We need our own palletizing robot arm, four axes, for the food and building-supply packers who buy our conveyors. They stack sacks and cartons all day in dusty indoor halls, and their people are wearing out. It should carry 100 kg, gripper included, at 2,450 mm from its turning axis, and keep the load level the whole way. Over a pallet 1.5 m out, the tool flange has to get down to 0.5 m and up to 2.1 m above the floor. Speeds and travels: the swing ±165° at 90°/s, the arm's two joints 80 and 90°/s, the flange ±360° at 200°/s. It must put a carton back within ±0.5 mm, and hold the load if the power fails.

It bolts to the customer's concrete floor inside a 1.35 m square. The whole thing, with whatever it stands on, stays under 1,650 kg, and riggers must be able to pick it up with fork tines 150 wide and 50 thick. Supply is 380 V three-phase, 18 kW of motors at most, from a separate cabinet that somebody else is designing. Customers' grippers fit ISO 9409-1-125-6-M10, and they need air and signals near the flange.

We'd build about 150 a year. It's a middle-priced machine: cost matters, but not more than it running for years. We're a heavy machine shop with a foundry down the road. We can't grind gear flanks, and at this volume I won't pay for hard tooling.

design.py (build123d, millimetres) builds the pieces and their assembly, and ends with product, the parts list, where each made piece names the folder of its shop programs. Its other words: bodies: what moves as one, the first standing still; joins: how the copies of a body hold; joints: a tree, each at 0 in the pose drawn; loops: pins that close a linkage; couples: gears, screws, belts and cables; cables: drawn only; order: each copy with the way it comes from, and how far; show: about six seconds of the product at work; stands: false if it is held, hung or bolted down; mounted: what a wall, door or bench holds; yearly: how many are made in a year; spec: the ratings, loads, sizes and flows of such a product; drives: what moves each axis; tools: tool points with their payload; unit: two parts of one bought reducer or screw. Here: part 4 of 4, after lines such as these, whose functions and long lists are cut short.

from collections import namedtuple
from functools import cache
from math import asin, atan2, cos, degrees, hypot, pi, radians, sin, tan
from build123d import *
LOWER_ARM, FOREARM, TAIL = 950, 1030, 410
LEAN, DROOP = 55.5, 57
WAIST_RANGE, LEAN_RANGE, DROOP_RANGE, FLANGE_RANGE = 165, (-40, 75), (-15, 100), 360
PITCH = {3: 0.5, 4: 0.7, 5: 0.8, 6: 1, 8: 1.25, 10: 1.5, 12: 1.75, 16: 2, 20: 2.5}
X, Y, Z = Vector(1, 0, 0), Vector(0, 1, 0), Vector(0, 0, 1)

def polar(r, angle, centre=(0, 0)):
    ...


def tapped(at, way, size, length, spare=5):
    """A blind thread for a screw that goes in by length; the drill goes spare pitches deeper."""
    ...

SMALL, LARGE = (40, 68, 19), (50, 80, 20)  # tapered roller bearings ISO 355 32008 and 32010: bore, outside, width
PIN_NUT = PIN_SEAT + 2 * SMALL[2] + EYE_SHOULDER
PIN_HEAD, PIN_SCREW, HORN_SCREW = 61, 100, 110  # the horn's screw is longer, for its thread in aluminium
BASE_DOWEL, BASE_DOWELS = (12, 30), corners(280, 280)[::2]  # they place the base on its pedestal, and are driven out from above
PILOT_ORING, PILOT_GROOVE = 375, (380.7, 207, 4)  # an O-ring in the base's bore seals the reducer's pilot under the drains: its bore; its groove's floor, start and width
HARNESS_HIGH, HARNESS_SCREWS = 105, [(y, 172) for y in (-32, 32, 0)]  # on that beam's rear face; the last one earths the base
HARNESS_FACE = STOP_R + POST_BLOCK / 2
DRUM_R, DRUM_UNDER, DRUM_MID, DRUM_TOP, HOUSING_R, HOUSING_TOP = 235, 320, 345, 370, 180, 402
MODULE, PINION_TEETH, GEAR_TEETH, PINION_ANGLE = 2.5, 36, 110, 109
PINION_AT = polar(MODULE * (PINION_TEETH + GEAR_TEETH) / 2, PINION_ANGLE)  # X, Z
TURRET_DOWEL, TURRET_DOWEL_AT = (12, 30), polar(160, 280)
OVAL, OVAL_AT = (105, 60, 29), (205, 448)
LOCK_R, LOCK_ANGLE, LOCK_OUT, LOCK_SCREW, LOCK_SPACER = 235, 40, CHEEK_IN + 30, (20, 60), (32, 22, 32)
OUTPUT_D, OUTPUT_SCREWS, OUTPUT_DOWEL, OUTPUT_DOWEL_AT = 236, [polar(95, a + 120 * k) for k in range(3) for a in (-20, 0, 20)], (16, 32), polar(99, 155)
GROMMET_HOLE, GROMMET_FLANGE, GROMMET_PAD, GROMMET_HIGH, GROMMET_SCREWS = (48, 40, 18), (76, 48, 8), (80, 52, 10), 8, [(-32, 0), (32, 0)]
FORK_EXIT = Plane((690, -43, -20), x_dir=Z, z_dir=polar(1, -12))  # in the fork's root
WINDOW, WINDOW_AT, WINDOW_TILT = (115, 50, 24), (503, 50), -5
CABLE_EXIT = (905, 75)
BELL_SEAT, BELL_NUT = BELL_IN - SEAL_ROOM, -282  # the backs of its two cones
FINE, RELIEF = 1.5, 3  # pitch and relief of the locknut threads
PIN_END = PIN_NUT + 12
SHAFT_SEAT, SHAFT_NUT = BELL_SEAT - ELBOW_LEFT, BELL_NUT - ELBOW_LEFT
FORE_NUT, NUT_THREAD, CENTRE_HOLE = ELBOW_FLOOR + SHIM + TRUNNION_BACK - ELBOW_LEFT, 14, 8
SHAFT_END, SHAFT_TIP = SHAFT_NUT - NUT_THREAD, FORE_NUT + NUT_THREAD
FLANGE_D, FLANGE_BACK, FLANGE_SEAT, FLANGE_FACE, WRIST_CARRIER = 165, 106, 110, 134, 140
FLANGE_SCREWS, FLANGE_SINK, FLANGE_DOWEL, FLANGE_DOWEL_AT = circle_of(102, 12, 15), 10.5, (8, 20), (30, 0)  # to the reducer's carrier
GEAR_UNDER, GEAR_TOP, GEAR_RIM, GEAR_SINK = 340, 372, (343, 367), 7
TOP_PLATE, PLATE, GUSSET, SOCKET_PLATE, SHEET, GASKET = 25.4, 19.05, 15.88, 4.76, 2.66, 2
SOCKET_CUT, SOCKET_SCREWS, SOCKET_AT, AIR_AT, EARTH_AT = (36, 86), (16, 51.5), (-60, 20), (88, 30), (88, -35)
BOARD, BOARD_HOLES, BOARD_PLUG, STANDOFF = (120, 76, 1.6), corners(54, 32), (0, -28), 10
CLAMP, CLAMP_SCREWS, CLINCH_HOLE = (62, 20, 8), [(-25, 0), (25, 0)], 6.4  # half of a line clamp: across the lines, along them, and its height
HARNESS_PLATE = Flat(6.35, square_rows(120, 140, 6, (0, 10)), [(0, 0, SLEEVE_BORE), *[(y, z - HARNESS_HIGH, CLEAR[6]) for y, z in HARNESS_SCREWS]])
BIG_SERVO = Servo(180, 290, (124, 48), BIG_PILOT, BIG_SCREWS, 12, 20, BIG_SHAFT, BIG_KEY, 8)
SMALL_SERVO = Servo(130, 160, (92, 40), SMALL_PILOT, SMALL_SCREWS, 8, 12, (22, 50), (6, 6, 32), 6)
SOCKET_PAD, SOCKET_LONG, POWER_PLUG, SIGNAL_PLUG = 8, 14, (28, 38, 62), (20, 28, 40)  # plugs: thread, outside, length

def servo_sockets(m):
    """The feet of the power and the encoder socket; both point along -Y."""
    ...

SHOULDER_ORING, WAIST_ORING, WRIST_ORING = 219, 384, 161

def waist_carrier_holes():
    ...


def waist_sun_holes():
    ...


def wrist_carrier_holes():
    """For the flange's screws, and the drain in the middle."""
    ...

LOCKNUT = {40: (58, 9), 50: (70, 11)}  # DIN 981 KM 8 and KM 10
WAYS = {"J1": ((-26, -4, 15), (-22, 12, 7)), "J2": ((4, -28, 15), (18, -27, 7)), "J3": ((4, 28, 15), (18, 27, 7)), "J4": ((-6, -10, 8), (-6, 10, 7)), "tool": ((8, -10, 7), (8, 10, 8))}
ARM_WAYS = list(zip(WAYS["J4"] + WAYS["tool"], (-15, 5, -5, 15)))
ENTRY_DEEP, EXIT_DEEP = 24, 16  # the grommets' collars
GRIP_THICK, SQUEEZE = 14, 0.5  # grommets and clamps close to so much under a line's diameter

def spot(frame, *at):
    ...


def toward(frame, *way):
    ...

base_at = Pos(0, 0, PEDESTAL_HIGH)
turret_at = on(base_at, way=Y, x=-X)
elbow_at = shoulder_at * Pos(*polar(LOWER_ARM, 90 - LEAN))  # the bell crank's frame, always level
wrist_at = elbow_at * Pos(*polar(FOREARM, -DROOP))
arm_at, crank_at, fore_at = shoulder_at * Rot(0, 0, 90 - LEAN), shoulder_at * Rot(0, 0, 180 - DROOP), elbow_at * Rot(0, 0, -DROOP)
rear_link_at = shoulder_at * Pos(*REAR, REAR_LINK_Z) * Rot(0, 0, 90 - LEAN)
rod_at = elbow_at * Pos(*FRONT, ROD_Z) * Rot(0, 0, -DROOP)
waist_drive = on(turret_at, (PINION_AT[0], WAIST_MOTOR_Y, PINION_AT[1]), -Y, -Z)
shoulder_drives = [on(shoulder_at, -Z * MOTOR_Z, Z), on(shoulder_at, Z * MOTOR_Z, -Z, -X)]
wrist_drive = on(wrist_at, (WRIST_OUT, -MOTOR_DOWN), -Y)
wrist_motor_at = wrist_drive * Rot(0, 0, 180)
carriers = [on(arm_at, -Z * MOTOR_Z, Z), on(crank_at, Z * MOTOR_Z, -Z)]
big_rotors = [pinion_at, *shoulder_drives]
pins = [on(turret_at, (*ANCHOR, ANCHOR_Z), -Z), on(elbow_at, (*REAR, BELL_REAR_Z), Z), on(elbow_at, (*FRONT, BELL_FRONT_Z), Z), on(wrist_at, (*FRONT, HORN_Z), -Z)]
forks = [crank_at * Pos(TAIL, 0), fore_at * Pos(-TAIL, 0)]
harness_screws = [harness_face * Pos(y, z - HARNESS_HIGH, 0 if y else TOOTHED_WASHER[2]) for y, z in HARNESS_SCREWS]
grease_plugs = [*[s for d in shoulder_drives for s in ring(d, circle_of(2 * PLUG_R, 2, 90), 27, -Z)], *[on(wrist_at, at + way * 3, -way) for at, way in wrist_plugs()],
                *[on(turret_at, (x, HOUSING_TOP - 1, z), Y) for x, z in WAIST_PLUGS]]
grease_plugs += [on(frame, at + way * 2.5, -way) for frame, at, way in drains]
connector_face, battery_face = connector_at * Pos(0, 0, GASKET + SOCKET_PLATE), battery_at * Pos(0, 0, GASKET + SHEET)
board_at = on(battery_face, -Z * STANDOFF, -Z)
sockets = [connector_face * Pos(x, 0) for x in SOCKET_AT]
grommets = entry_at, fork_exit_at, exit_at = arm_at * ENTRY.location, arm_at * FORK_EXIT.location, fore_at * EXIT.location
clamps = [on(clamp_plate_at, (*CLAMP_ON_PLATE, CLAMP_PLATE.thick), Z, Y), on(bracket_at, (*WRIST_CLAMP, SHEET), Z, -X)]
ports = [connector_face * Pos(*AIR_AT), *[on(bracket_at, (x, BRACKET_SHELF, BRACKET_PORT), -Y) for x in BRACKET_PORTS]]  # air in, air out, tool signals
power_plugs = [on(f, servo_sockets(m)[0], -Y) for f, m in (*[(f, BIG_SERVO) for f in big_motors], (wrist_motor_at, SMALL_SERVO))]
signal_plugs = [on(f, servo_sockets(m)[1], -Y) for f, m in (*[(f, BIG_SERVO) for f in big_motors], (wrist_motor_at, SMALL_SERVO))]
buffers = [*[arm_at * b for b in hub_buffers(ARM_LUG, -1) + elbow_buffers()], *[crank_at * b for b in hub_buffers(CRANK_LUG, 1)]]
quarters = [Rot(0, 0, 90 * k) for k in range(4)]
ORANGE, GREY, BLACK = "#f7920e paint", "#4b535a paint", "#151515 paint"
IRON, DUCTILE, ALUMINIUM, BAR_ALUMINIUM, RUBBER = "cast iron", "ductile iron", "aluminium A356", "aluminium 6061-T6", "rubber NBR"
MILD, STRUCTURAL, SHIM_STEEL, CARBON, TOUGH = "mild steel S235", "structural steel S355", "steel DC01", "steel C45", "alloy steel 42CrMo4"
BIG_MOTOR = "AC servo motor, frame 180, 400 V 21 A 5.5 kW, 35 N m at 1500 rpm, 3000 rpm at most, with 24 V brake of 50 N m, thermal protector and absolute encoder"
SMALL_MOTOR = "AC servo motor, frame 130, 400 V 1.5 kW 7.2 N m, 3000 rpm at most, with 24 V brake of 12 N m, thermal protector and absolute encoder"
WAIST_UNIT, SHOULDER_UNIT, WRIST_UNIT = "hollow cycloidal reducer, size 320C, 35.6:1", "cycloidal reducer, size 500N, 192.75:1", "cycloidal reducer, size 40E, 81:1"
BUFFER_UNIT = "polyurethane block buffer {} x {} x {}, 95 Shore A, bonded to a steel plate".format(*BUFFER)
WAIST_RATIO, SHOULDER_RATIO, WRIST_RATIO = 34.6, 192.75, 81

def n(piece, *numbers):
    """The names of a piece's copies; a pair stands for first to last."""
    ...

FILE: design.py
def made(material, finish, *pieces, **more):
    return {name: {"folder": name.lower().replace(" ", "_"), "material": material, "finish": finish, **more} for name in pieces}


def bought(name, grams, finish="steel", material="steel", **more):
    return {"bought": name, "grams": grams, "finish": finish, "material": material, **more}


def thread(male, d, pitch, start, end):
    return {"male": male, "d": d, "pitch": pitch, "from": list(start), "to": list(end)}


def threads_of(holes):
    return [thread(False, h.tap, PITCH[h.tap], h.at, h.at + h.way * h.thread) for h in holes]


def servo_pieces(prefix, m, name, grams):
    sockets = [thread(True, plug[0], FINE, foot, foot - Y * SOCKET_LONG) for foot, plug in zip(servo_sockets(m), (POWER_PLUG, SIGNAL_PLUG))]
    end = threads_of([tapped(Z * m.shaft[1], -Z, m.end_screw, 2.7 * m.end_screw)])
    return {f"{prefix} housing": bought(name, grams[0], BLACK, "aluminium", threads=sockets), f"{prefix} stator": bought(name, grams[1], "copper"),
            f"{prefix} rotor": bought(name, grams[2], threads=end), f"{prefix} bearing": bought(name, grams[3]), f"{prefix} brake": bought(name, grams[4], "zinc steel"),
            f"{prefix} encoder": bought(name, grams[5], "green plastic", "plastic"), f"{prefix} key": bought("parallel key DIN 6885 A {} x {} x {}".format(*m.key), grams[6])}


def reducer_pieces(prefix, name, grams, finish, holes=()):
    return {f"{prefix} reducer case": bought(name, grams[0], finish), f"{prefix} reducer carrier": bought(name, grams[1], threads=threads_of(holes)),
            f"{prefix} cycloid disc": bought(name, grams[2]), f"{prefix} crankshaft": bought(name, grams[3]), f"{prefix} main bearing": bought(name, grams[4]),
            f"{prefix} output seal": bought(name, grams[5], "black rubber", "rubber NBR")}


def seal(name, grams):
    return bought(name, grams, "black rubber", "rubber NBR")


def screws(finish, **sizes):
    return {name.replace("_", " "): {"bought": size if " " in size else f"ISO4762 {size}", "finish": finish} for name, size in sizes.items()}


pieces = {
    **made(MILD, GREY, "Pedestal top", "Pedestal leg", "Pedestal foot", "Top rail", "Low rail", "Pedestal gusset"),
    **made(IRON, ORANGE, "Base", "Motor plate"),
    **made(DUCTILE, ORANGE, "Turret", "Lower arm", "Drive crank", "Bell crank", "Drive link", "Rear link", "Upper rod"),
    **made(ALUMINIUM, ORANGE, "Forearm", "Wrist"),  # the foundry heat-treats both to T6 (ASTM B26) before they are machined
    **made(MILD, BLACK, "Pocket plate", "Pocket tube", "Pocket gusset", "Connector plate", "Battery cover", "Cable hatch", "Arm cover", "Wrist bracket", "Zero pointer"),
    **made(MILD, "zinc steel", "Harness plate", "Clamp plate"),
    **made(SHIM_STEEL, "blackened steel", "Wrist shim", "Elbow shim"),
    **made(RUBBER, "black rubber", "Connector gasket", "Battery gasket"),
    **made("FR4", "green", "Battery board"),
    **made(TOUGH, "steel", "Centre gear", "Waist pinion"),
    **made(CARBON, "blackened steel", "Cable sleeve", "Sleeve spacer", "Tool flange"),
    **made(TOUGH, ORANGE, "Fork pin", "Fork sleeve", "Wrist trunnion"),
    **made(TOUGH, "blackened steel", "Elbow trunnion", "Stop pin"),
    **made(STRUCTURAL, "blackened steel", "Stop post"),
    **made(TOUGH, "blackened steel", "Link pin", threads=[thread(True, SMALL[0], FINE, Z * PIN_NUT, Z * PIN_END)]),
    **made(TOUGH, ORANGE, "Elbow shaft", threads=[thread(True, LARGE[0], FINE, Z * SHAFT_NUT, Z * SHAFT_END), thread(True, LARGE[0], FINE, Z * FORE_NUT, Z * SHAFT_TIP)]),
    **made(BAR_ALUMINIUM, ORANGE, "Elbow cap", "Bell crank cap"),
    **servo_pieces("Servo", BIG_SERVO, BIG_MOTOR, (7200, 12500, 6800, 450, 3400, 200, 35)),
    **servo_pieces("Wrist servo", SMALL_SERVO, SMALL_MOTOR, (2300, 3400, 1800, 150, 1100, 150, 9)),
    **reducer_pieces("Waist", WAIST_UNIT, (29000, 29000, 5000, 1500, 2500, 200), ORANGE, waist_carrier_holes()),
    **reducer_pieces("Shoulder", SHOULDER_UNIT, (13500, 19000, 4000, 1300, 1400, 120), "steel"),
    **reducer_pieces("Wrist", WRIST_UNIT, (2900, 3600, 750, 200, 300, 50), ORANGE, wrist_carrier_holes()),
    "Waist sun gear": bought(WAIST_UNIT, 1500, threads=threads_of(waist_sun_holes())),
    "Shoulder input gear": bought(SHOULDER_UNIT, 1200), "Wrist input gear": bought(WRIST_UNIT, 280),
    "Link cone": bought("tapered roller bearing 32008", 180), "Link cup": bought("tapered roller bearing 32008", 95),
    "Arm cone": bought("tapered roller bearing 32010", 245), "Arm cup": bought("tapered roller bearing 32010", 125),
    "Gear bearing inner": bought("ball bearing 61820 C3", 165), "Gear bearing outer": bought("ball bearing 61820 C3", 145),
    "Pinion bearing inner": bought("sealed ball bearing 6211-2RS", 340), "Pinion bearing outer": bought("sealed ball bearing 6211-2RS", 270),
    "Link seal": seal("lip seal 55 x 80 x 8", 30), "Input seal": seal("lip seal 55 x 80 x 8", 30), "Arm seal": seal("lip seal 60 x 80 x 8", 26),
    "Wrist input seal": seal("lip seal 35 x 52 x 7", 13), "End cap": seal("rubber-clad end cap 80 x 10", 55),
    "Link locknut": bought("locknut DIN 981 KM 8", 85, threads=[thread(False, SMALL[0], FINE, Z * 0, Z * LOCKNUT[SMALL[0]][1])]),
    "Shaft locknut": bought("locknut DIN 981 KM 10", 140, threads=[thread(False, LARGE[0], FINE, Z * 0, Z * LOCKNUT[LARGE[0]][1])]),
    "Link tab washer": bought("tab washer DIN 5406 MB 8", 8), "Shaft tab washer": bought("tab washer DIN 5406 MB 10", 10),
    "Earth washer": bought("toothed lock washer DIN 6797 A 6.4", 0.3, "zinc steel"),
    "Buffer": bought(BUFFER_UNIT, 88, "#e3d21c plastic", "TPU"), "Buffer plate": bought(BUFFER_UNIT, 43, "zinc steel"),
    "Post sleeve": bought("polyurethane tube 54 x 37, 90 Shore A, cut 84 long", 118, "black rubber", "TPU"),
    "Lock spacer": bought("steel spacer sleeve {} x {}, {} long".format(*LOCK_SPACER), 107, "zinc steel"),
    "Fork shim": bought("shim pack DIN 988 28 x 40, picked to set the preload", 10), "Grease ring": bought("sheet-steel grease retaining ring for bearing 32010", 6, "zinc steel"),
    # Grips and grommets are sold in halves with slit inserts, which close round the cables; each is drawn as one piece
    "Harness grip": bought("split cable entry plate with strain relief, 10 ways", 150, "black plastic", "plastic"),
    **{name: bought(f"screw-on split cable entry frame with strain relief and steel screw bushes, 4 ways in a row, collar {deep}", grams, "black plastic", "plastic")
       for name, deep, grams in (("Entry grommet", ENTRY_DEEP, 60), ("Exit grommet", EXIT_DEEP, 50))},
    "Line clamp half": bought("half of a polyamide multi-line clamp with steel screw bushes, 4 lines of 7 to 8 mm", 12, "grey plastic", "plastic"),
    "Power plug": bought("keyed motor and brake plug, 6 poles, 500 V 60 A", 140, BLACK, "aluminium", threads=[thread(False, POWER_PLUG[0], FINE, Z * 0, Z * SOCKET_LONG)]),
    "Encoder plug": bought("keyed encoder plug, 10 poles, 5 V", 60, BLACK, "aluminium", threads=[thread(False, SIGNAL_PLUG[0], FINE, Z * 0, Z * SOCKET_LONG)]),
    "Base socket": bought("heavy-duty modular panel connector, size 16B, 500 V 70 A", 280, "grey paint", "aluminium"),
    "Air coupling": bought("bulkhead air coupling M16 x 1.5 for 8 mm hose, 10 bar", 70, "nickel", "brass", threads=[thread(True, 16, FINE, Z * 0, Z * -22)]),
    "Tool socket": bought("panel socket M16 x 1.5, 12 poles, 24 V 3 A", 45, "nickel", "brass", threads=[thread(True, 16, FINE, Z * 0, Z * -22)]),
    # Cap screws are class 12.9 and, but for the two greased lock screws, set in threadlocker, which also seals the carrier screws' through holes.
    **screws(ORANGE, Plate_screw="M12x60", Waist_case_screw="M12x60", Fork_screw="M5x16", Shaft_screw="M8x20", Bell_cap_screw="M5x12", Cap_screw="M6x16", Sleeve_bolt="M12x30", Grease_plug="ISO4026 M10x10"),
    **screws("blackened steel", Base_bolt="ISO4017 M20x70", Base_washer="ISO7089 M20", Sleeve_screw="M6x20", Gear_screw="M6x30", Pinion_screw="M8x100", Turret_screw="M16x90", Stop_screw="M12x100", Post_screw="M12x60",
             Pocket_screw="M16x35", Servo_screw="M12x40", Input_screw="M8x80", Carrier_screw="M20x110", Pin_screw=f"M12x{PIN_SCREW}", Horn_screw=f"M12x{HORN_SCREW}", Trunnion_screw="M6x20", Bracket_screw="M6x12",
             Wrist_servo_screw="M8x25", Wrist_input_screw="M6x25", Wrist_case_screw="M8x35", Flange_screw="M10x30", Pointer_screw="M6x20", Lock_screw="M20x60"),
    **screws("zinc steel", Anchor_stud="ROD M16x70", Anchor_washer="ISO7089 M16", Anchor_nut="ISO4032 M16", Socket_screw="M4x8", Earth_stud="M6x20", Earth_nut="ISO4032 M6",
             Bulkhead_nut="ISO4035 M16x1.5", Cover_screw="ISO7380 M6x16", Board_screw="M3x6", Hatch_screw="ISO7380 M5x10", Harness_screw="M6x16", Grip_screw="M5x20",
             Buffer_screw="M6x12", Grommet_screw="M5x20", Line_clamp_screw="M5x25"),
    **{f"{name} dowel": {"bought": "ISO2338 {}x{}".format(*size)} for name, size in (("Base", BASE_DOWEL), ("Turret", TURRET_DOWEL), ("Hub", OUTPUT_DOWEL), ("Flange", FLANGE_DOWEL))},
    "Stand-off": {"bought": f"STANDOFF M3x{STANDOFF}"}, "Bracket nut": {"bought": "CLINCH M5"},
    **{f"{name} O-ring": {"bought": f"ORING {size}"} for name, size in (("Waist", f"{WAIST_ORING}x3"), ("Pilot", f"{PILOT_ORING}x3"), ("Servo", "120x3"), ("Plate", "276x3"), ("Hub", f"{SHOULDER_ORING}x3"),
                                                                      ("Cap", "75.5x2.5"), ("Wrist servo", "116x3"), ("Wrist", f"{WRIST_ORING}x3"), ("Sleeve", "133.5x2.5"), ("Turret", "96x2.5"))},
}


def servo(k):
    """The parts of large motor k that stand still."""
    return [*n("Servo housing", k), *n("Servo stator", k), *n("Servo bearing", 2 * k - 1, 2 * k), *n("Servo brake", k), *n("Servo encoder", k)]


def case_of(prefix, k=1, seals=None):
    return [*n(f"{prefix} reducer case", k), *n(f"{prefix} main bearing", 2 * k - 1, 2 * k), *n(f"{prefix} output seal", seals or k)]


def carrier_of(prefix, k=1):
    return [*n(f"{prefix} reducer carrier", k), *n(f"{prefix} cycloid disc", 2 * k - 1, 2 * k), *n(f"{prefix} crankshaft", (3 * k - 2, 3 * k))]


def pin(k):
    return [*n("Link pin", k), f"Pin screw-{k}" if k < 4 else "Horn screw-1", *n("Link tab washer", k), *n("Link locknut", k), *n("Link cone", 2 * k - 1, 2 * k)]


def eye(k):
    return [*n("Link cup", 2 * k - 1, 2 * k), *n("Link seal", k), *n("End cap", k)]


def fork(k):
    return [*n("Fork pin", k), *n("Fork sleeve", k), *n("Fork shim", k), *n("Sleeve bolt", k), *n("Fork screw", (6 * k - 5, 6 * k)), *n("Link cone", 7 + 2 * k, 8 + 2 * k)]


def output(k):
    return [*carrier_of("Shoulder", k), *n("Carrier screw", (9 * k - 8, 9 * k)), *n("Hub dowel", k), *n("Hub O-ring", k), *n("Grease plug", 10 + k)]


wrist_servo = ["Wrist servo housing-1", "Wrist servo stator-1", *n("Wrist servo bearing", 1, 2), "Wrist servo brake-1", "Wrist servo encoder-1"]
bodies = {
    "ground": ["Base-1"],
    "turret": ["Turret-1", *carrier_of("Waist"), "Cable sleeve-1", *n("Sleeve screw", (1, 6)), *n("Gear bearing inner", 1, 2), *n("Sleeve spacer", 1, 2), *n("Turret screw", (1, 12)), "Turret dowel-1", "Stop pin-1", "Stop screw-1",
               "Sleeve O-ring-1", "Turret O-ring-1", "Pinion bearing outer-1", "Harness grip-2", *n("Grip screw", (5, 8)),
               *n("Pocket plate", 1, 2), *n("Pocket tube", 1, 2), *n("Pocket gusset", (1, 4)), *n("Pocket screw", (1, 6)), *servo(1), *servo(2), *servo(3), *n("Servo O-ring", (1, 3)),
               *n("Servo screw", (1, 12)), *n("Power plug", (1, 3)), *n("Encoder plug", (1, 3)), *n("Motor plate", 1, 2), *n("Plate screw", (1, 32)), *n("Grease plug", (1, 4), 7, 8),
               *n("Input seal", 1, 2), *n("Plate O-ring", 1, 2), *case_of("Shoulder", 1), *case_of("Shoulder", 2), *pin(1),
               *n("Lock spacer", 1, 2), *n("Lock screw", 1, 2)],
    "centre gear": ["Centre gear-1", "Waist sun gear-1", *n("Gear screw", (1, 6)), *n("Gear bearing outer", 1, 2)],
    "waist rotor": ["Servo rotor-1", "Servo key-1", "Waist pinion-1", "Pinion bearing inner-1", "Pinion screw-1"],
    "shoulder rotor": ["Servo rotor-2", "Servo key-2", "Shoulder input gear-1", "Input screw-1"],
    "crank rotor": ["Servo rotor-3", "Servo key-3", "Shoulder input gear-2", "Input screw-2"],
    "lower arm": ["Lower arm-1", *output(1), "Entry grommet-1", "Exit grommet-1", *n("Grommet screw", (1, 4)), *n("Arm cover", 1, 2), *n("Hatch screw", (5, 12)), *n("Buffer", (1, 4)), *n("Buffer plate", (1, 4)), *n("Buffer screw", (1, 8)),
                  "Elbow shaft-1", *n("Shaft screw", (1, 6)), *n("Shaft tab washer", 1, 2), *n("Shaft locknut", 1, 2),
                  "Elbow trunnion-1", "Elbow shim-1", *n("Trunnion screw", (1, 4)), "Elbow cap-1", *n("Cap screw", (1, 4)), *n("Arm cone", 1, 2, 5, 6)],
    "drive crank": ["Drive crank-1", *output(2), *n("Buffer", 5, 6), *n("Buffer plate", 5, 6), *n("Buffer screw", (9, 12)), *fork(1)],
    "drive link": ["Drive link-1", *n("Link cup", (9, 12)), *n("Link seal", (5, 8))],
    "forearm": ["Forearm-1", "Cable hatch-1", *n("Hatch screw", (1, 4), 13, 14), *n("Arm cup", (1, 4)), *n("Arm seal", (1, 4)), *n("Grease ring", 1, 2), *fork(2),
                "Clamp plate-1", *n("Line clamp half", 1, 2), *n("Line clamp screw", 1, 2), "Exit grommet-2", *n("Grommet screw", 5, 6)],
    "bell crank": ["Bell crank-1", *n("Arm cup", 5, 6), "Arm seal-5", "Bell crank cap-1", "Cap O-ring-1", *n("Bell cap screw", (1, 4)), "End cap-5", *pin(2), *pin(3)],
    "rear link": ["Rear link-1", *eye(1), *eye(2)],
    "upper rod": ["Upper rod-1", *eye(3), *eye(4)],
    "wrist": ["Wrist-1", *n("Wrist trunnion", 1, 2), *n("Wrist shim", 1, 2), *n("Cap screw", (5, 12)), *n("Arm cone", 3, 4), *pin(4), "Wrist bracket-1", *n("Bracket screw", 1, 2), "Air coupling-2", "Tool socket-1",
              *n("Bulkhead nut", 2, 3), *wrist_servo, "Wrist servo O-ring-1", *n("Wrist servo screw", (1, 4)), "Power plug-4", "Encoder plug-4", "Wrist input seal-1", *n("Grease plug", 5, 6),
              *case_of("Wrist"), "Wrist O-ring-1", *n("Wrist case screw", (1, 16)), *n("Bracket nut", 1, 2), *n("Line clamp half", 3, 4), *n("Line clamp screw", 3, 4)],
    "wrist rotor": ["Wrist servo rotor-1", "Wrist servo key-1", "Wrist input gear-1", "Wrist input screw-1"],
    "flange": ["Tool flange-1", *carrier_of("Wrist"), *n("Flange screw", (1, 12)), "Flange dowel-1", "Grease plug-13", "Zero pointer-1", "Pointer screw-1"],
}


def joined(how, host, *copies):
    return [[copy, host, how] for copy in copies]


joins = [
    # MIG fillet welds
    *[j for k in range(1, 5) for j in joined("weld", f"Pedestal leg-{k}", "Pedestal top-1", f"Pedestal foot-{k}", *n("Pedestal gusset", 2 * k - 1, 2 * k), *n("Top rail", k, k % 4 + 1), *n("Low rail", k, k % 4 + 1))],
    *[j for k in range(1, 5) for j in joined("weld", f"Pedestal foot-{k}", *n("Pedestal gusset", 2 * k - 1, 2 * k))],
    *joined("weld", "Pedestal top-1", *n("Top rail", (1, 4))),
    *[j for k in (1, 2) for j in joined("weld", f"Pocket plate-{k}", f"Pocket tube-{k}", *n("Pocket gusset", 2 * k - 1, 2 * k)) + joined("weld", f"Pocket tube-{k}", *n("Pocket gusset", 2 * k - 1, 2 * k))],
    *joined("press", "Battery cover-1", *n("Stand-off", (1, 4))), *joined("press", "Wrist bracket-1", *n("Bracket nut", 1, 2)),
    *[[f"Buffer-{k}", f"Buffer plate-{k}", "glue"] for k in range(1, 7)],  # bonded by their maker
    *joined("press", "Centre gear-1", *n("Gear bearing outer", 1, 2)), ["Pinion bearing inner-1", "Waist pinion-1", "press"],
    *[[f"Input seal-{k}", f"Motor plate-{k}", "press"] for k in (1, 2)], ["Wrist input seal-1", "Wrist-1", "press"],
    *[[f"Hub dowel-{k}", f"Shoulder reducer carrier-{k}", "press"] for k in (1, 2)], ["Post sleeve-1", "Stop post-1", "press"],
    *joined("press", "Rear link-1", *eye(1), *eye(2)), *joined("press", "Upper rod-1", *eye(3), *eye(4)), *joined("press", "Drive link-1", *bodies["drive link"][1:]),
    *joined("press", "Forearm-1", *n("Arm cup", (1, 4)), *n("Arm seal", (1, 4))), *joined("press", "Bell crank-1", *n("Arm cup", 5, 6), "Arm seal-5", "End cap-5"),
]

UP, DOWN, LEFT, RIGHT, BACK = [0, 0, 1], [0, 0, -1], [0, -1, 0], [0, 1, 0], [1, 0, 0]


def hinge(name, parent, child, at, axis=LEFT, **more):
    return {"name": name, "type": "hinge", "on": parent, "moves": child, "at": spot(*at), "axis": axis, **more}


joints = [
    hinge("J1", "ground", "turret", (base_at, 0, 0, 260), UP, range=[-WAIST_RANGE, WAIST_RANGE]),
    # The controller keeps 35 to 153 degrees between the two arms, so each runs its whole range with the other about a quarter of its range from one end.
    hinge("J2", "turret", "lower arm", (carriers[0], 0, 0, 100), range=[v - LEAN for v in LEAN_RANGE], after={"J3": 14 - DROOP}),
    hinge("J3", "turret", "drive crank", (carriers[1], 0, 0, 100), range=[v - DROOP for v in DROOP_RANGE], after={"J2": 46.5 - LEAN}),
    hinge("elbow", "lower arm", "forearm", (elbow_at, 0, 0, 0)),
    hinge("drive link", "drive crank", "drive link", (forks[0], 0, 0, 0)),
    hinge("bell crank", "lower arm", "bell crank", (elbow_at, 0, 0, (BELL_SEAT + BELL_NUT) / 2)),
    hinge("rear link", "turret", "rear link", (rear_link_at, 0, 0, 0)),
    hinge("upper rod", "bell crank", "upper rod", (rod_at, 0, 0, 0)),
    hinge("wrist pivot", "forearm", "wrist", (wrist_at, 0, 0, 0)),
    hinge("J4", "wrist", "flange", (wrist_drive, 0, 0, 70), UP, range=[-FLANGE_RANGE, FLANGE_RANGE]),
    hinge("centre gear", "turret", "centre gear", (base_at, 0, 0, sum(GEAR_RIM) / 2), UP),
    hinge("waist rotor", "turret", "waist rotor", (waist_drive, 0, 0, -100), UP),
    hinge("shoulder rotor", "turret", "shoulder rotor", (shoulder_drives[0], 0, 0, -100)),
    hinge("crank rotor", "turret", "crank rotor", (shoulder_drives[1], 0, 0, -100)),
    hinge("wrist rotor", "wrist", "wrist rotor", (wrist_drive, 0, 0, -60), UP),
]


def put(copies, way=UP, travel=120, **more):
    return {"put": [copies] if isinstance(copies, str) else copies, "from": way, "travel": travel, **more}


def group(name, first, *steps):
    return {"group": name, "steps": [{"put": [first] if isinstance(first, str) else first}, *steps]}


def against(way):
    return [-v for v in way]


def bearing(kind, k, way):
    return put([f"{kind} cone-{k}", f"{kind} cup-{k}"], way, 70)


def link_end(k):
    """Bearings, seal, pin and locknut of one eye."""
    out = toward(pins[k - 1], 0, 0, 1)
    return [bearing("Link", 2 * k - 1, against(out)), put(f"Link seal-{k}", against(out), 30), put(f"Link pin-{k}", against(out), 110),
            bearing("Link", 2 * k, out), put(f"Link tab washer-{k}", out, 40), put(f"Link locknut-{k}", out, 40)]


def motor_steps(k, out):
    return [put(f"Servo O-ring-{k}", out, 30), put(f"@motor {k}", out, 260), put(n("Servo screw", (4 * k - 3, 4 * k)), out, 300)]


def motor_group(k, gear, screw):
    out = toward(big_rotors[k - 1], 0, 0, 1)
    return group(f"motor {k}", [*servo(k), f"Servo rotor-{k}"], put(f"Servo key-{k}", toward(big_rotors[k - 1], 1, 0, 0), 20), put(gear, out, 90), put(screw, out, 130))


def plugs(*numbers):
    return [put(f"Grease plug-{k}", toward(grease_plugs[k - 1], 0, 0, 1), 20) for k in numbers]


def screw_buffers(*numbers):
    return [step for k in numbers for way in [toward(buffers[k - 1], 0, 0, 1)]
            for step in (put([f"Buffer-{k}", f"Buffer plate-{k}"], way, 30), put(n("Buffer screw", 2 * k - 1, 2 * k), way, 65))]


def close_clamp(k):
    way = toward(clamps[k - 1], 0, 0, 1)
    return [*[put(half, way, 20) for half in n("Line clamp half", 2 * k - 1, 2 * k)], put(n("Line clamp screw", 2 * k - 1, 2 * k), way, 35)]


def shoulder_steps(k, out):
    return [group(f"reducer {k}", case_of("Shoulder", k) + carrier_of("Shoulder", k), put(f"Hub dowel-{k}", against(out), 30)),
            put(f"Hub O-ring-{k}", out, 150), put(f"@reducer {k}", out, 140), put(n("Carrier screw", (9 * k - 8, 9 * k)), out, 140), put(f"Plate O-ring-{k}", out, 40),
            group(f"plate {k}", f"Motor plate-{k}", put(f"Input seal-{k}", out, 30)), put(f"@plate {k}", out, 50), put(n("Plate screw", (16 * k - 15, 16 * k)), out, 90),
            motor_group(k + 1, f"Shoulder input gear-{k}", f"Input screw-{k}"), *motor_steps(k + 1, out), *plugs(2 * k - 1, 2 * k),
            group(f"pocket {3 - k}", f"Pocket plate-{3 - k}", put(f"Pocket tube-{3 - k}", out, 30), put(n("Pocket gusset", 5 - 2 * k, 6 - 2 * k), DOWN, 60)),
            put(f"@pocket {3 - k}", out, 30), put(n("Pocket screw", (7 - 3 * k, 9 - 3 * k)), out, 60)]


order = [
    group("pedestal", "Pedestal top-1", put(n("Pedestal leg", (1, 4)), DOWN, 30), *[put(f"{rail}-{k}", toward(quarters[k - 1], 1, 0, 0), 160) for rail in ("Top rail", "Low rail") for k in range(1, 5)],
          put(n("Pedestal foot", (1, 4)), DOWN, 30), *[put(f"Pedestal gusset-{k + 1}", toward(quarters[k // 2], 1 - k % 2, k % 2, 0), 170) for k in range(8)]),
    {"put": ["@pedestal"]}, put(n("Anchor stud", (1, 12)), UP, 40), put(n("Anchor washer", (1, 12)), UP, 70), put(n("Anchor nut", (1, 12)), UP, 70),
    put(n("Base dowel", 1, 2), UP, 30), put("Base-1"), put(n("Base washer", (1, 8)), UP, 30), put(n("Base bolt", (1, 8)), UP, 80), *plugs(9, 10),
    group("stop post", "Stop post-1", put("Post sleeve-1", UP, 100)), put("@stop post", UP, 60), put("Post screw-1", UP, 170),
    put("Harness plate-1", BACK, 230), put("Earth washer-2", BACK, 230), put(n("Harness screw", (1, 3)), BACK, 230),
    group("centre gear", "Centre gear-1", put(["Gear bearing inner-1", "Gear bearing outer-1"], DOWN, 30), put("Sleeve spacer-1", UP, 30), put(["Gear bearing inner-2", "Gear bearing outer-2"], UP, 30),
          put("Waist sun gear-1", DOWN, 30), put(n("Gear screw", (1, 6)), UP, 50)),
    group("waist reducer", case_of("Waist", seals=(1, 2)) + carrier_of("Waist"), group("sleeve", "Cable sleeve-1", put("Sleeve O-ring-1", UP, 190)), put("@sleeve", DOWN, 200), put(n("Sleeve screw", (1, 6)), DOWN, 40)),
    put("Pilot O-ring-1", UP, 70), put("Waist O-ring-1", UP, 30), put("@waist reducer"), put(n("Waist case screw", (1, 16))), put("@centre gear"), put("Sleeve spacer-2", UP, 30), put("Turret O-ring-1", UP, 30), put("Turret dowel-1", UP, 30),
    # The turret is bedded on the carrier with liquid gasket, for which there is no piece
    group("turret", "Turret-1", put("Stop pin-1", DOWN, 60), put("Stop screw-1", DOWN, 130)), put("@turret"), put(n("Turret screw", (1, 12)), UP, 760),
    group("pinion", "Waist pinion-1", put(["Pinion bearing inner-1", "Pinion bearing outer-1"], UP, 140)), motor_group(1, "@pinion", "Pinion screw-1"), *motor_steps(1, UP), *plugs(7, 8),
    group("drive crank", "Drive crank-1", *screw_buffers(5, 6), *plugs(12)), put("@drive crank", toward(turret_at, *polar(1, 42.5), 0), 620), *shoulder_steps(2, RIGHT),
    group("lower arm", "Lower arm-1", *screw_buffers(1, 2, 3, 4), *plugs(11)), put("@lower arm", toward(turret_at, *polar(1, 68.5), 0), 520), *shoulder_steps(1, LEFT),
    *[put(f"Lock {piece}-{k}", way, 80) for k, way in ((1, LEFT), (2, RIGHT)) for piece in ("spacer", "screw")],
    group("forearm", "Forearm-1", put("Grease ring-1", LEFT, 50), put("Grease ring-2", RIGHT, 50),
          *[step for k in range(1, 5) for way in [LEFT if k % 2 else RIGHT] for step in (bearing("Arm", k, way), put(f"Arm seal-{k}", way, 30))]),
    put("@forearm", toward(arm_at, 1, 0, 0), 200), put("Elbow shaft-1", LEFT, 300), put(n("Shaft screw", (1, 6)), LEFT, 40),
    put("Elbow shim-1", RIGHT, 150), put("Elbow trunnion-1", RIGHT, 220), put(n("Trunnion screw", (1, 4)), RIGHT, 160), put("Shaft tab washer-2", RIGHT, 130), put("Shaft locknut-2", RIGHT, 130),
    group("drive link", "Drive link-1", *[step for k in range(1, 5) for way in [LEFT if k % 2 else RIGHT] for step in (bearing("Link", k + 8, way), put(f"Link seal-{k + 4}", way, 30))]),
    put("@drive link", toward(crank_at, 1, 0, 0), 160), put(n("Fork pin", 1, 2), LEFT, 135), put(n("Fork screw", (1, 12)), LEFT, 30), put(n("Fork shim", 1, 2), RIGHT, 40), put(n("Fork sleeve", 1, 2), RIGHT, 55), put(n("Sleeve bolt", 1, 2), RIGHT, 60),
    group("wrist motor", [*wrist_servo, "Wrist servo rotor-1"], put("Wrist servo key-1", toward(wrist_motor_at, 1, 0, 0), 20), put("Wrist input gear-1", DOWN, 60), put("Wrist input screw-1", DOWN, 50)),
    group("bracket", "Wrist bracket-1", put(n("Bracket nut", 1, 2), LEFT, 10), put(["Air coupling-2", "Tool socket-1"], DOWN, 40), put(n("Bulkhead nut", 2, 3), UP, 30)),
    group("wrist", "Wrist-1", put("Wrist input seal-1", UP, 60), put("Wrist O-ring-1", DOWN, 20), put(case_of("Wrist") + carrier_of("Wrist"), DOWN, 70), put(n("Wrist case screw", (1, 16)), DOWN, 60),
          *plugs(13), put("Flange dowel-1", DOWN, 20), put("Tool flange-1", DOWN, 20), put(n("Flange screw", (1, 12)), DOWN, 50), put("Zero pointer-1", against(BACK), 20), put("Pointer screw-1", against(BACK), 30),
          put("Wrist servo O-ring-1", UP, 60), {"put": ["@wrist motor"], "path": [[0, 0, 165], [0, 200, 0]]}, put(n("Wrist servo screw", (1, 4)), UP, 200),
          *plugs(5, 6), put("@bracket", RIGHT, 20), put(n("Bracket screw", 1, 2), RIGHT, 30)),

    put("@wrist", DOWN, 200), put("Wrist shim-1", LEFT, 20), put("Wrist shim-2", RIGHT, 20), put("Wrist trunnion-1", LEFT), put("Wrist trunnion-2", RIGHT), put(n("Cap screw", (5, 8)), LEFT, 30), put(n("Cap screw", (9, 12)), RIGHT, 30),
    group("rear link", "Rear link-1", *link_end(1), *link_end(2)), put("@rear link", LEFT, 40), group("upper rod", "Upper rod-1", *link_end(3), *link_end(4)), put("@upper rod", LEFT, 40),
    put(["Pin screw-1", "Horn screw-1"], LEFT, 130),
    # The bell crank slides along the elbow shaft, which guides it; over the last 20 its seats take the two links' pins, all by hand.
    group("bell crank", "Bell crank-1", bearing("Arm", 5, RIGHT), put("Arm seal-5", RIGHT, 30)), put("@bell crank", LEFT, 170),
    bearing("Arm", 6, LEFT), put("Shaft tab washer-1", LEFT, 40), put("Shaft locknut-1", LEFT, 40), put(n("Pin screw", 2, 3), RIGHT, 116),
    group("bell cap", "Bell crank cap-1", put("Cap O-ring-1", RIGHT, 20)), put("@bell cap", LEFT, 20), put(n("Bell cap screw", (1, 4)), LEFT, 30),
    put(n("End cap", 1, 4, 5), LEFT, 20), put(n("End cap", 2, 3), RIGHT, 20),
    # Here the harness is drawn in with its plugs on, gripped and shut in. The forearm's clamp is closed on it outside, and goes in with it through the mouth.
    put("Harness grip-1", BACK, 220), put(n("Grip screw", (1, 4)), BACK, 220), put("Harness grip-2", UP, 30), put(n("Grip screw", (5, 8)), UP, 40),
    *[step for k, name in enumerate(["Entry grommet-1", *n("Exit grommet", 1, 2)]) for way in [toward(grommets[k], 0, 0, 1)] for step in (put(name, way, 35), put(n("Grommet screw", 2 * k + 1, 2 * k + 2), way, 30))],
    group("forearm clamp", "Clamp plate-1", *close_clamp(1)), {"put": ["@forearm clamp"], "path": [toward(fore_at, *move) for move in ((0, 0, -33.5), (-185, 0, 0), (0, -135, 0))]}, *close_clamp(2),
    put("Elbow cap-1", RIGHT, 20), put(n("Cap screw", (1, 4)), RIGHT, 30), put(["Cable hatch-1", *n("Arm cover", 1, 2)], RIGHT, 20), put(n("Hatch screw", (1, 14)), RIGHT, 30),
    *[put([f"Power plug-{k}", f"Encoder plug-{k}"], toward(power_plugs[k - 1], 0, 0, 1), 25) for k in range(1, 5)],
    group("connector plate", "Connector plate-1", put([*n("Base socket", 1, 2), "Air coupling-1"], BACK, 40), put(n("Socket screw", (1, 8)), BACK, 40),
          put(["Bulkhead nut-1", "Earth stud-1"], against(BACK), 40), put("Earth washer-1", BACK, 30), put("Earth nut-1", BACK, 30)),
    put("Connector gasket-1", BACK, 20), put("@connector plate", BACK, 40), put(n("Cover screw", (1, 6)), BACK, 30),
    group("battery cover", "Battery cover-1", put(n("Stand-off", (1, 4)), RIGHT, 20), put("Battery board-1", LEFT, 20), put(n("Board screw", (1, 4)), LEFT, 20)),
    put("Battery gasket-1", RIGHT, 20), put("@battery cover", RIGHT, 50), put(n("Cover screw", (7, 10)), RIGHT, 30),
]

# Supply and signals. The cabinet (left out) holds the 40 A main breaker, the four drives, the 24 V supply with a fuse for each output,
# and the two-channel safety relay, which cuts the drives and lets the brakes close when a stop button is pressed or the fence round the robot is opened.
#   Drive outputs, 3 x 380 V: J1, J2 and J3 21 A rated and 52 A peak, J4 4.7 A and 14 A; Base socket-1 -> motor cables (4 x 4 mm2, J4 4 x 0.75 mm2, with earth) -> Power plug-1 to -4.
#   The large motors are wound for 1.67 N m/A and 101 V per 1000 rpm, so J3's 2890 rpm take 292 V; they give their rated torque to 1500 rpm, and their rated power beyond.
#   Brakes, 24 V 1.3 A each (J4 0.8 A), from the cabinet's brake relays: Base socket-1 -> a pair in each motor cable -> Power plug-1 to -4.
#   Encoders, 5 V 0.15 A each and RS-485, and the windings' thermal protectors, from their drives: Base socket-2 -> shielded cables -> Encoder plug-1 to -4.
#   Encoder backup, 3.6 V 0.1 mA each, from the two cells on the Battery board: a lead to Base socket-2, where a pair joins each encoder cable.
#   Tool, 24 V 3 A and eight signals, from the cabinet's I/O: Base socket-2 -> Tool socket-1. Air, 6 bar: Air coupling-1 -> hose -> Air coupling-2.
#   Earth: Base socket-1 -> Earth stud-1 -> Harness screw-3 in the base, and a core in each motor cable to its housing.
# Inside the castings the cables run in a braided sleeve, which guards them at the cast edges; they are drawn bare
def via(body, frame, at, way):
    return [body, spot(frame, *at), toward(frame, *Vector(way).normalized())]


def cable(d, *through, finish="black rubber"):
    return {"d": d, "finish": finish, "through": list(through)}


def from_socket(k, across, high):
    return via("ground", sockets[k], (across, high, -18), -Z)


LOOP_R, LOOP_HIGH = 100, 45  # the harness's loop on the base's floor


def riser(x, z):
    """Through the base's grip, round a loose loop, up the cable sleeve, and through the turret's grip. Only the grips clamp it: J1 twists 1.2 m of it, by 140 degrees a metre."""
    grip = [via("ground", base_at, (at, -z, HARNESS_HIGH + x), -X) for at in (HARNESS_FACE + HARNESS_PLATE.thick + GRIP_THICK, HARNESS_FACE - 90)]
    loop = [via("ground", base_at, (*polar(LOOP_R + z, a, (-LOOP_R, -LOOP_R)), LOOP_HIGH + x), polar(1, a - 90)) for a in (270, 180, 90)]
    return [*grip, via("ground", base_at, (30, -2 * LOOP_R - z, LOOP_HIGH + x), -X), *loop, via("ground", turret_at, (x, LOOP_HIGH + LOOP_R, z), Y),
            *[via("turret", turret_at, (x, y, z), Y) for y in (HOUSING_TOP - 4, HOUSING_TOP + GRIP_THICK)]]


def into(body, plug, size):
    return via(body, plug, (0, 0, size[2]), -Z)


def to_shoulder(side, k, way, plug, size):
    """Over the turret's floor and out through the oval hole in a cheek; k is 0 for power and 1 for the encoder."""
    (x, z, d), dx = way, (-18, 14)[k]
    oval = [via("turret", turret_at, (OVAL_AT[0] + dx, OVAL_AT[1], side * depth), Z * side) for depth in (135, 200)]
    sag = via("turret", turret_at, (OVAL_AT[0] + 40 + dx, 520 if k == 0 else 540, side * (430 + 70 * k)), (0.1, 0.35, side))
    return cable(d, from_socket(k, -side * 8, x), *riser(x, z), via("turret", turret_at, (x + 85, 500 - dx / 2, z * 1.5), (1, 0, 0.2 * side)), *oval, sag, into("turret", plug, size))


def to_waist(k, way, plug, size):
    x, z, d = way
    return cable(d, from_socket(k, 0, x - 10), *riser(x, z), via("turret", turret_at, (x - 105, 505 + 20 * k, z + 20), (-1, 0.3, 0.3)),
                 via("turret", turret_at, (-300 + 25 * k, 680 + 40 * k, PINION_AT[1] - 30 * k), (0, 1, 0.1)), into("turret", plug, size))


# J2's service loop over the turret's floor: X, Y and heading. It is 660 long, and rolls as the arm's root moves between 310 and 480 from the grip.
SHOULDER_LOOP = [(62, 490, 0), (165, 452, -25), (255, 438, 0), (315, 500, 100)]
# The elbow's loop, in the forearm: X, Y, Z and heading. It is 545 long, and opens and closes round the hub like a clock spring, clear of it, at radii of 73 and more.
ELBOW_LOOP = [(-96, -15, 6, 98), (-27, 86, 21, 15)]
# The wrist's loop is 480 long, and bends at radii of 65 and more: its middle and its heading there.
WRIST_LOOP = (181, 241, 71), (0.57, -0.44, 0.69)


def through_grommet(body, place, lane, *ends):
    return [via(body, place, (lane, 0, z), Z * (ends[1] - ends[0])) for z in ends]


def through_clamp(body, place, lane, way):
    return [via(body, place, (lane, way * y, CLAMP[2]), Y * way) for y in (-CLAMP[1] / 2, CLAMP[1] / 2)]


def to_wrist(k, start, *end):
    """From the sleeve round the service loop into the lower arm's root, out between the fork's ears, round the back of the elbow, down the forearm and over the wrist pivot.

    Each of the three loops is clamped at both its ends, and only bends; what lies beyond the wrist's clamp stands still.
    """
    (x, z, d), lane = ARM_WAYS[k]
    return cable(d, start, *riser(x, z), *[via("turret", turret_at, (u, v, lane), polar(1, heading)) for u, v, heading in SHOULDER_LOOP],
                 *through_grommet("lower arm", entry_at, lane, GROMMET_HIGH, -ENTRY_DEEP), via("lower arm", arm_at, (-20, -12, lane), X), via("lower arm", arm_at, (560, -28, FORK_EXIT.origin.Z + lane), X),
                 *through_grommet("lower arm", fork_exit_at, lane, -EXIT_DEEP, GROMMET_HIGH),
                 *[via("forearm", fore_at, (u, v, w + lane), (*polar(1, heading), 0.1)) for u, v, w, heading in ELBOW_LOOP], *through_clamp("forearm", clamps[0], lane, -1),
                 via("forearm", fore_at, (325, 72, lane + 10), (1, -0.15, -0.1)), via("forearm", fore_at, (WINDOW_AT[0], WINDOW_AT[1] - 5, lane), (1, -0.15, 0)),
                 via("forearm", fore_at, (CABLE_EXIT[0] - 65, -5, lane), X), *through_grommet("forearm", exit_at, lane, -EXIT_DEEP, GROMMET_HIGH),
                 on_wrist(Vector(WRIST_LOOP[0]) + Vector(-0.77, 0, 0.64) * lane, WRIST_LOOP[1]), *through_clamp("wrist", clamps[1], lane, 1), *end)


def on_wrist(at, way):
    return via("wrist", wrist_at, at, way)


cables = [
    to_shoulder(-1, 0, WAYS["J2"][0], power_plugs[1], POWER_PLUG), to_shoulder(-1, 1, WAYS["J2"][1], signal_plugs[1], SIGNAL_PLUG),
    to_shoulder(1, 0, WAYS["J3"][0], power_plugs[2], POWER_PLUG), to_shoulder(1, 1, WAYS["J3"][1], signal_plugs[2], SIGNAL_PLUG),
    to_waist(0, WAYS["J1"][0], power_plugs[0], POWER_PLUG), to_waist(1, WAYS["J1"][1], signal_plugs[0], SIGNAL_PLUG),
    to_wrist(0, from_socket(0, 0, 28), on_wrist((215, -42, 175), (0.45, 0, 1)), on_wrist((245, 5, 215), (0.2, 1, 0)), into("wrist", power_plugs[3], POWER_PLUG)),
    to_wrist(1, from_socket(1, 0, 30), on_wrist((180, -42, 178), (0.25, 0, 1)), on_wrist((218, 25, 222), (0.4, 1, 0)), into("wrist", signal_plugs[3], SIGNAL_PLUG)),
    to_wrist(2, from_socket(1, 0, -12), via("wrist", ports[2], (0, 0, -22), Z)),
    to_wrist(3, via("ground", ports[0], (0, 0, -22), -Z), via("wrist", ports[1], (0, 0, -22), Z)),
    cable(5, via("ground", board_at, (*BOARD_PLUG, 9), Z), via("ground", base_at, (120, 130, 50), (1, -0.6, 0)), via("ground", base_at, (330, 76, 45), X), via("ground", sockets[1], (0, -36, -18), Z)),
    cable(4, from_socket(0, 0, -22), via("ground", connector_face, (15, -48, -75), X), via("ground", connector_face, (*EARTH_AT, -SOCKET_PLATE - 6), Z), finish="green rubber"),
    cable(4, via("ground", connector_face, (*EARTH_AT, -SOCKET_PLATE - 6), -Z), via("ground", base_at, (430, 85, 150), (-1, -0.3, 0.6)), via("ground", harness_screws[2], (0, 0, 6), -Z), finish="green rubber"),
]

product = {
    "name": "Four-axis palletizing robot",
    "yearly": 150,
    "pieces": pieces,
    "bodies": bodies,
    "joins": joins,
    "joints": joints,
    "loops": [{"between": ["drive link", "forearm"], "at": spot(forks[1], 0, 0, 0), "axis": LEFT},
              {"between": ["rear link", "bell crank"], "at": spot(rear_link_at, LOWER_ARM, 0, 0), "axis": LEFT},
              {"between": ["upper rod", "wrist"], "at": spot(rod_at, FOREARM, 0, 0), "axis": LEFT}],
    "couples": [{"follows": "centre gear", "drive": "J1", "ratio": WAIST_RATIO, "between": ["Waist sun gear-1", "Waist reducer carrier-1"], "unit": True},
                {"follows": "waist rotor", "drive": "centre gear", "ratio": -GEAR_TEETH / PINION_TEETH, "between": ["Waist pinion-1", "Centre gear-1"]},
                {"follows": "shoulder rotor", "drive": "J2", "ratio": SHOULDER_RATIO, "between": ["Shoulder input gear-1", "Shoulder reducer carrier-1"], "unit": True},
                {"follows": "crank rotor", "drive": "J3", "ratio": SHOULDER_RATIO, "between": ["Shoulder input gear-2", "Shoulder reducer carrier-2"], "unit": True},
                {"follows": "wrist rotor", "drive": "J4", "ratio": WRIST_RATIO, "between": ["Wrist input gear-1", "Wrist reducer carrier-1"], "unit": True}],
    # Motor torque x ratio x 0.8, or the reducer's own rating where that is less; the drives limit the current to these peaks.
    "drives": [{"joint": "J1", "by": ["Servo stator-1", "Servo rotor-1"], "rated": 2950, "peak": 7400, "speed": 90, "brake": True},
               {"joint": "J2", "by": ["Servo stator-2", "Servo rotor-2"], "rated": 4900, "peak": 12250, "speed": 80, "brake": True},
               {"joint": "J3", "by": ["Servo stator-3", "Servo rotor-3"], "rated": 4900, "peak": 12250, "speed": 90, "brake": True},
               {"joint": "J4", "by": ["Wrist servo stator-1", "Wrist servo rotor-1"], "rated": 412, "peak": 1029, "speed": 200, "brake": True}],
    "tools": [{"on": "Tool flange-1", "at": spot(wrist_drive, 0, 0, FLANGE_FACE), "payload_kg": 100}],
    "cables": cables,
    "order": order,
    "show": [{"move": {"J2": -45, "J3": -42}, "seconds": 1.2}, {"move": {"J1": -100, "J4": 190}, "seconds": 1.3}, {"move": {"J2": 12, "J3": 5}, "seconds": 1.2},
             {"move": {"J2": -55, "J3": -35}, "seconds": 1.1}, {"move": {"J1": 0, "J4": 0}, "seconds": 1.3}, {"move": {"J2": 0, "J3": 0}, "seconds": 1}],
    "stands": False,
    "mounted": [*n("Pedestal foot", (1, 4)), *n("Anchor stud", (1, 12))],  # the studs are bonded 125 deep in the concrete; their lower ends are left off
    "spec": {"grams": 1335000, "volts": 380, "watts": 18000},  # an estimate: 950 kg of robot and 385 kg of pedestal; the four motors together
}
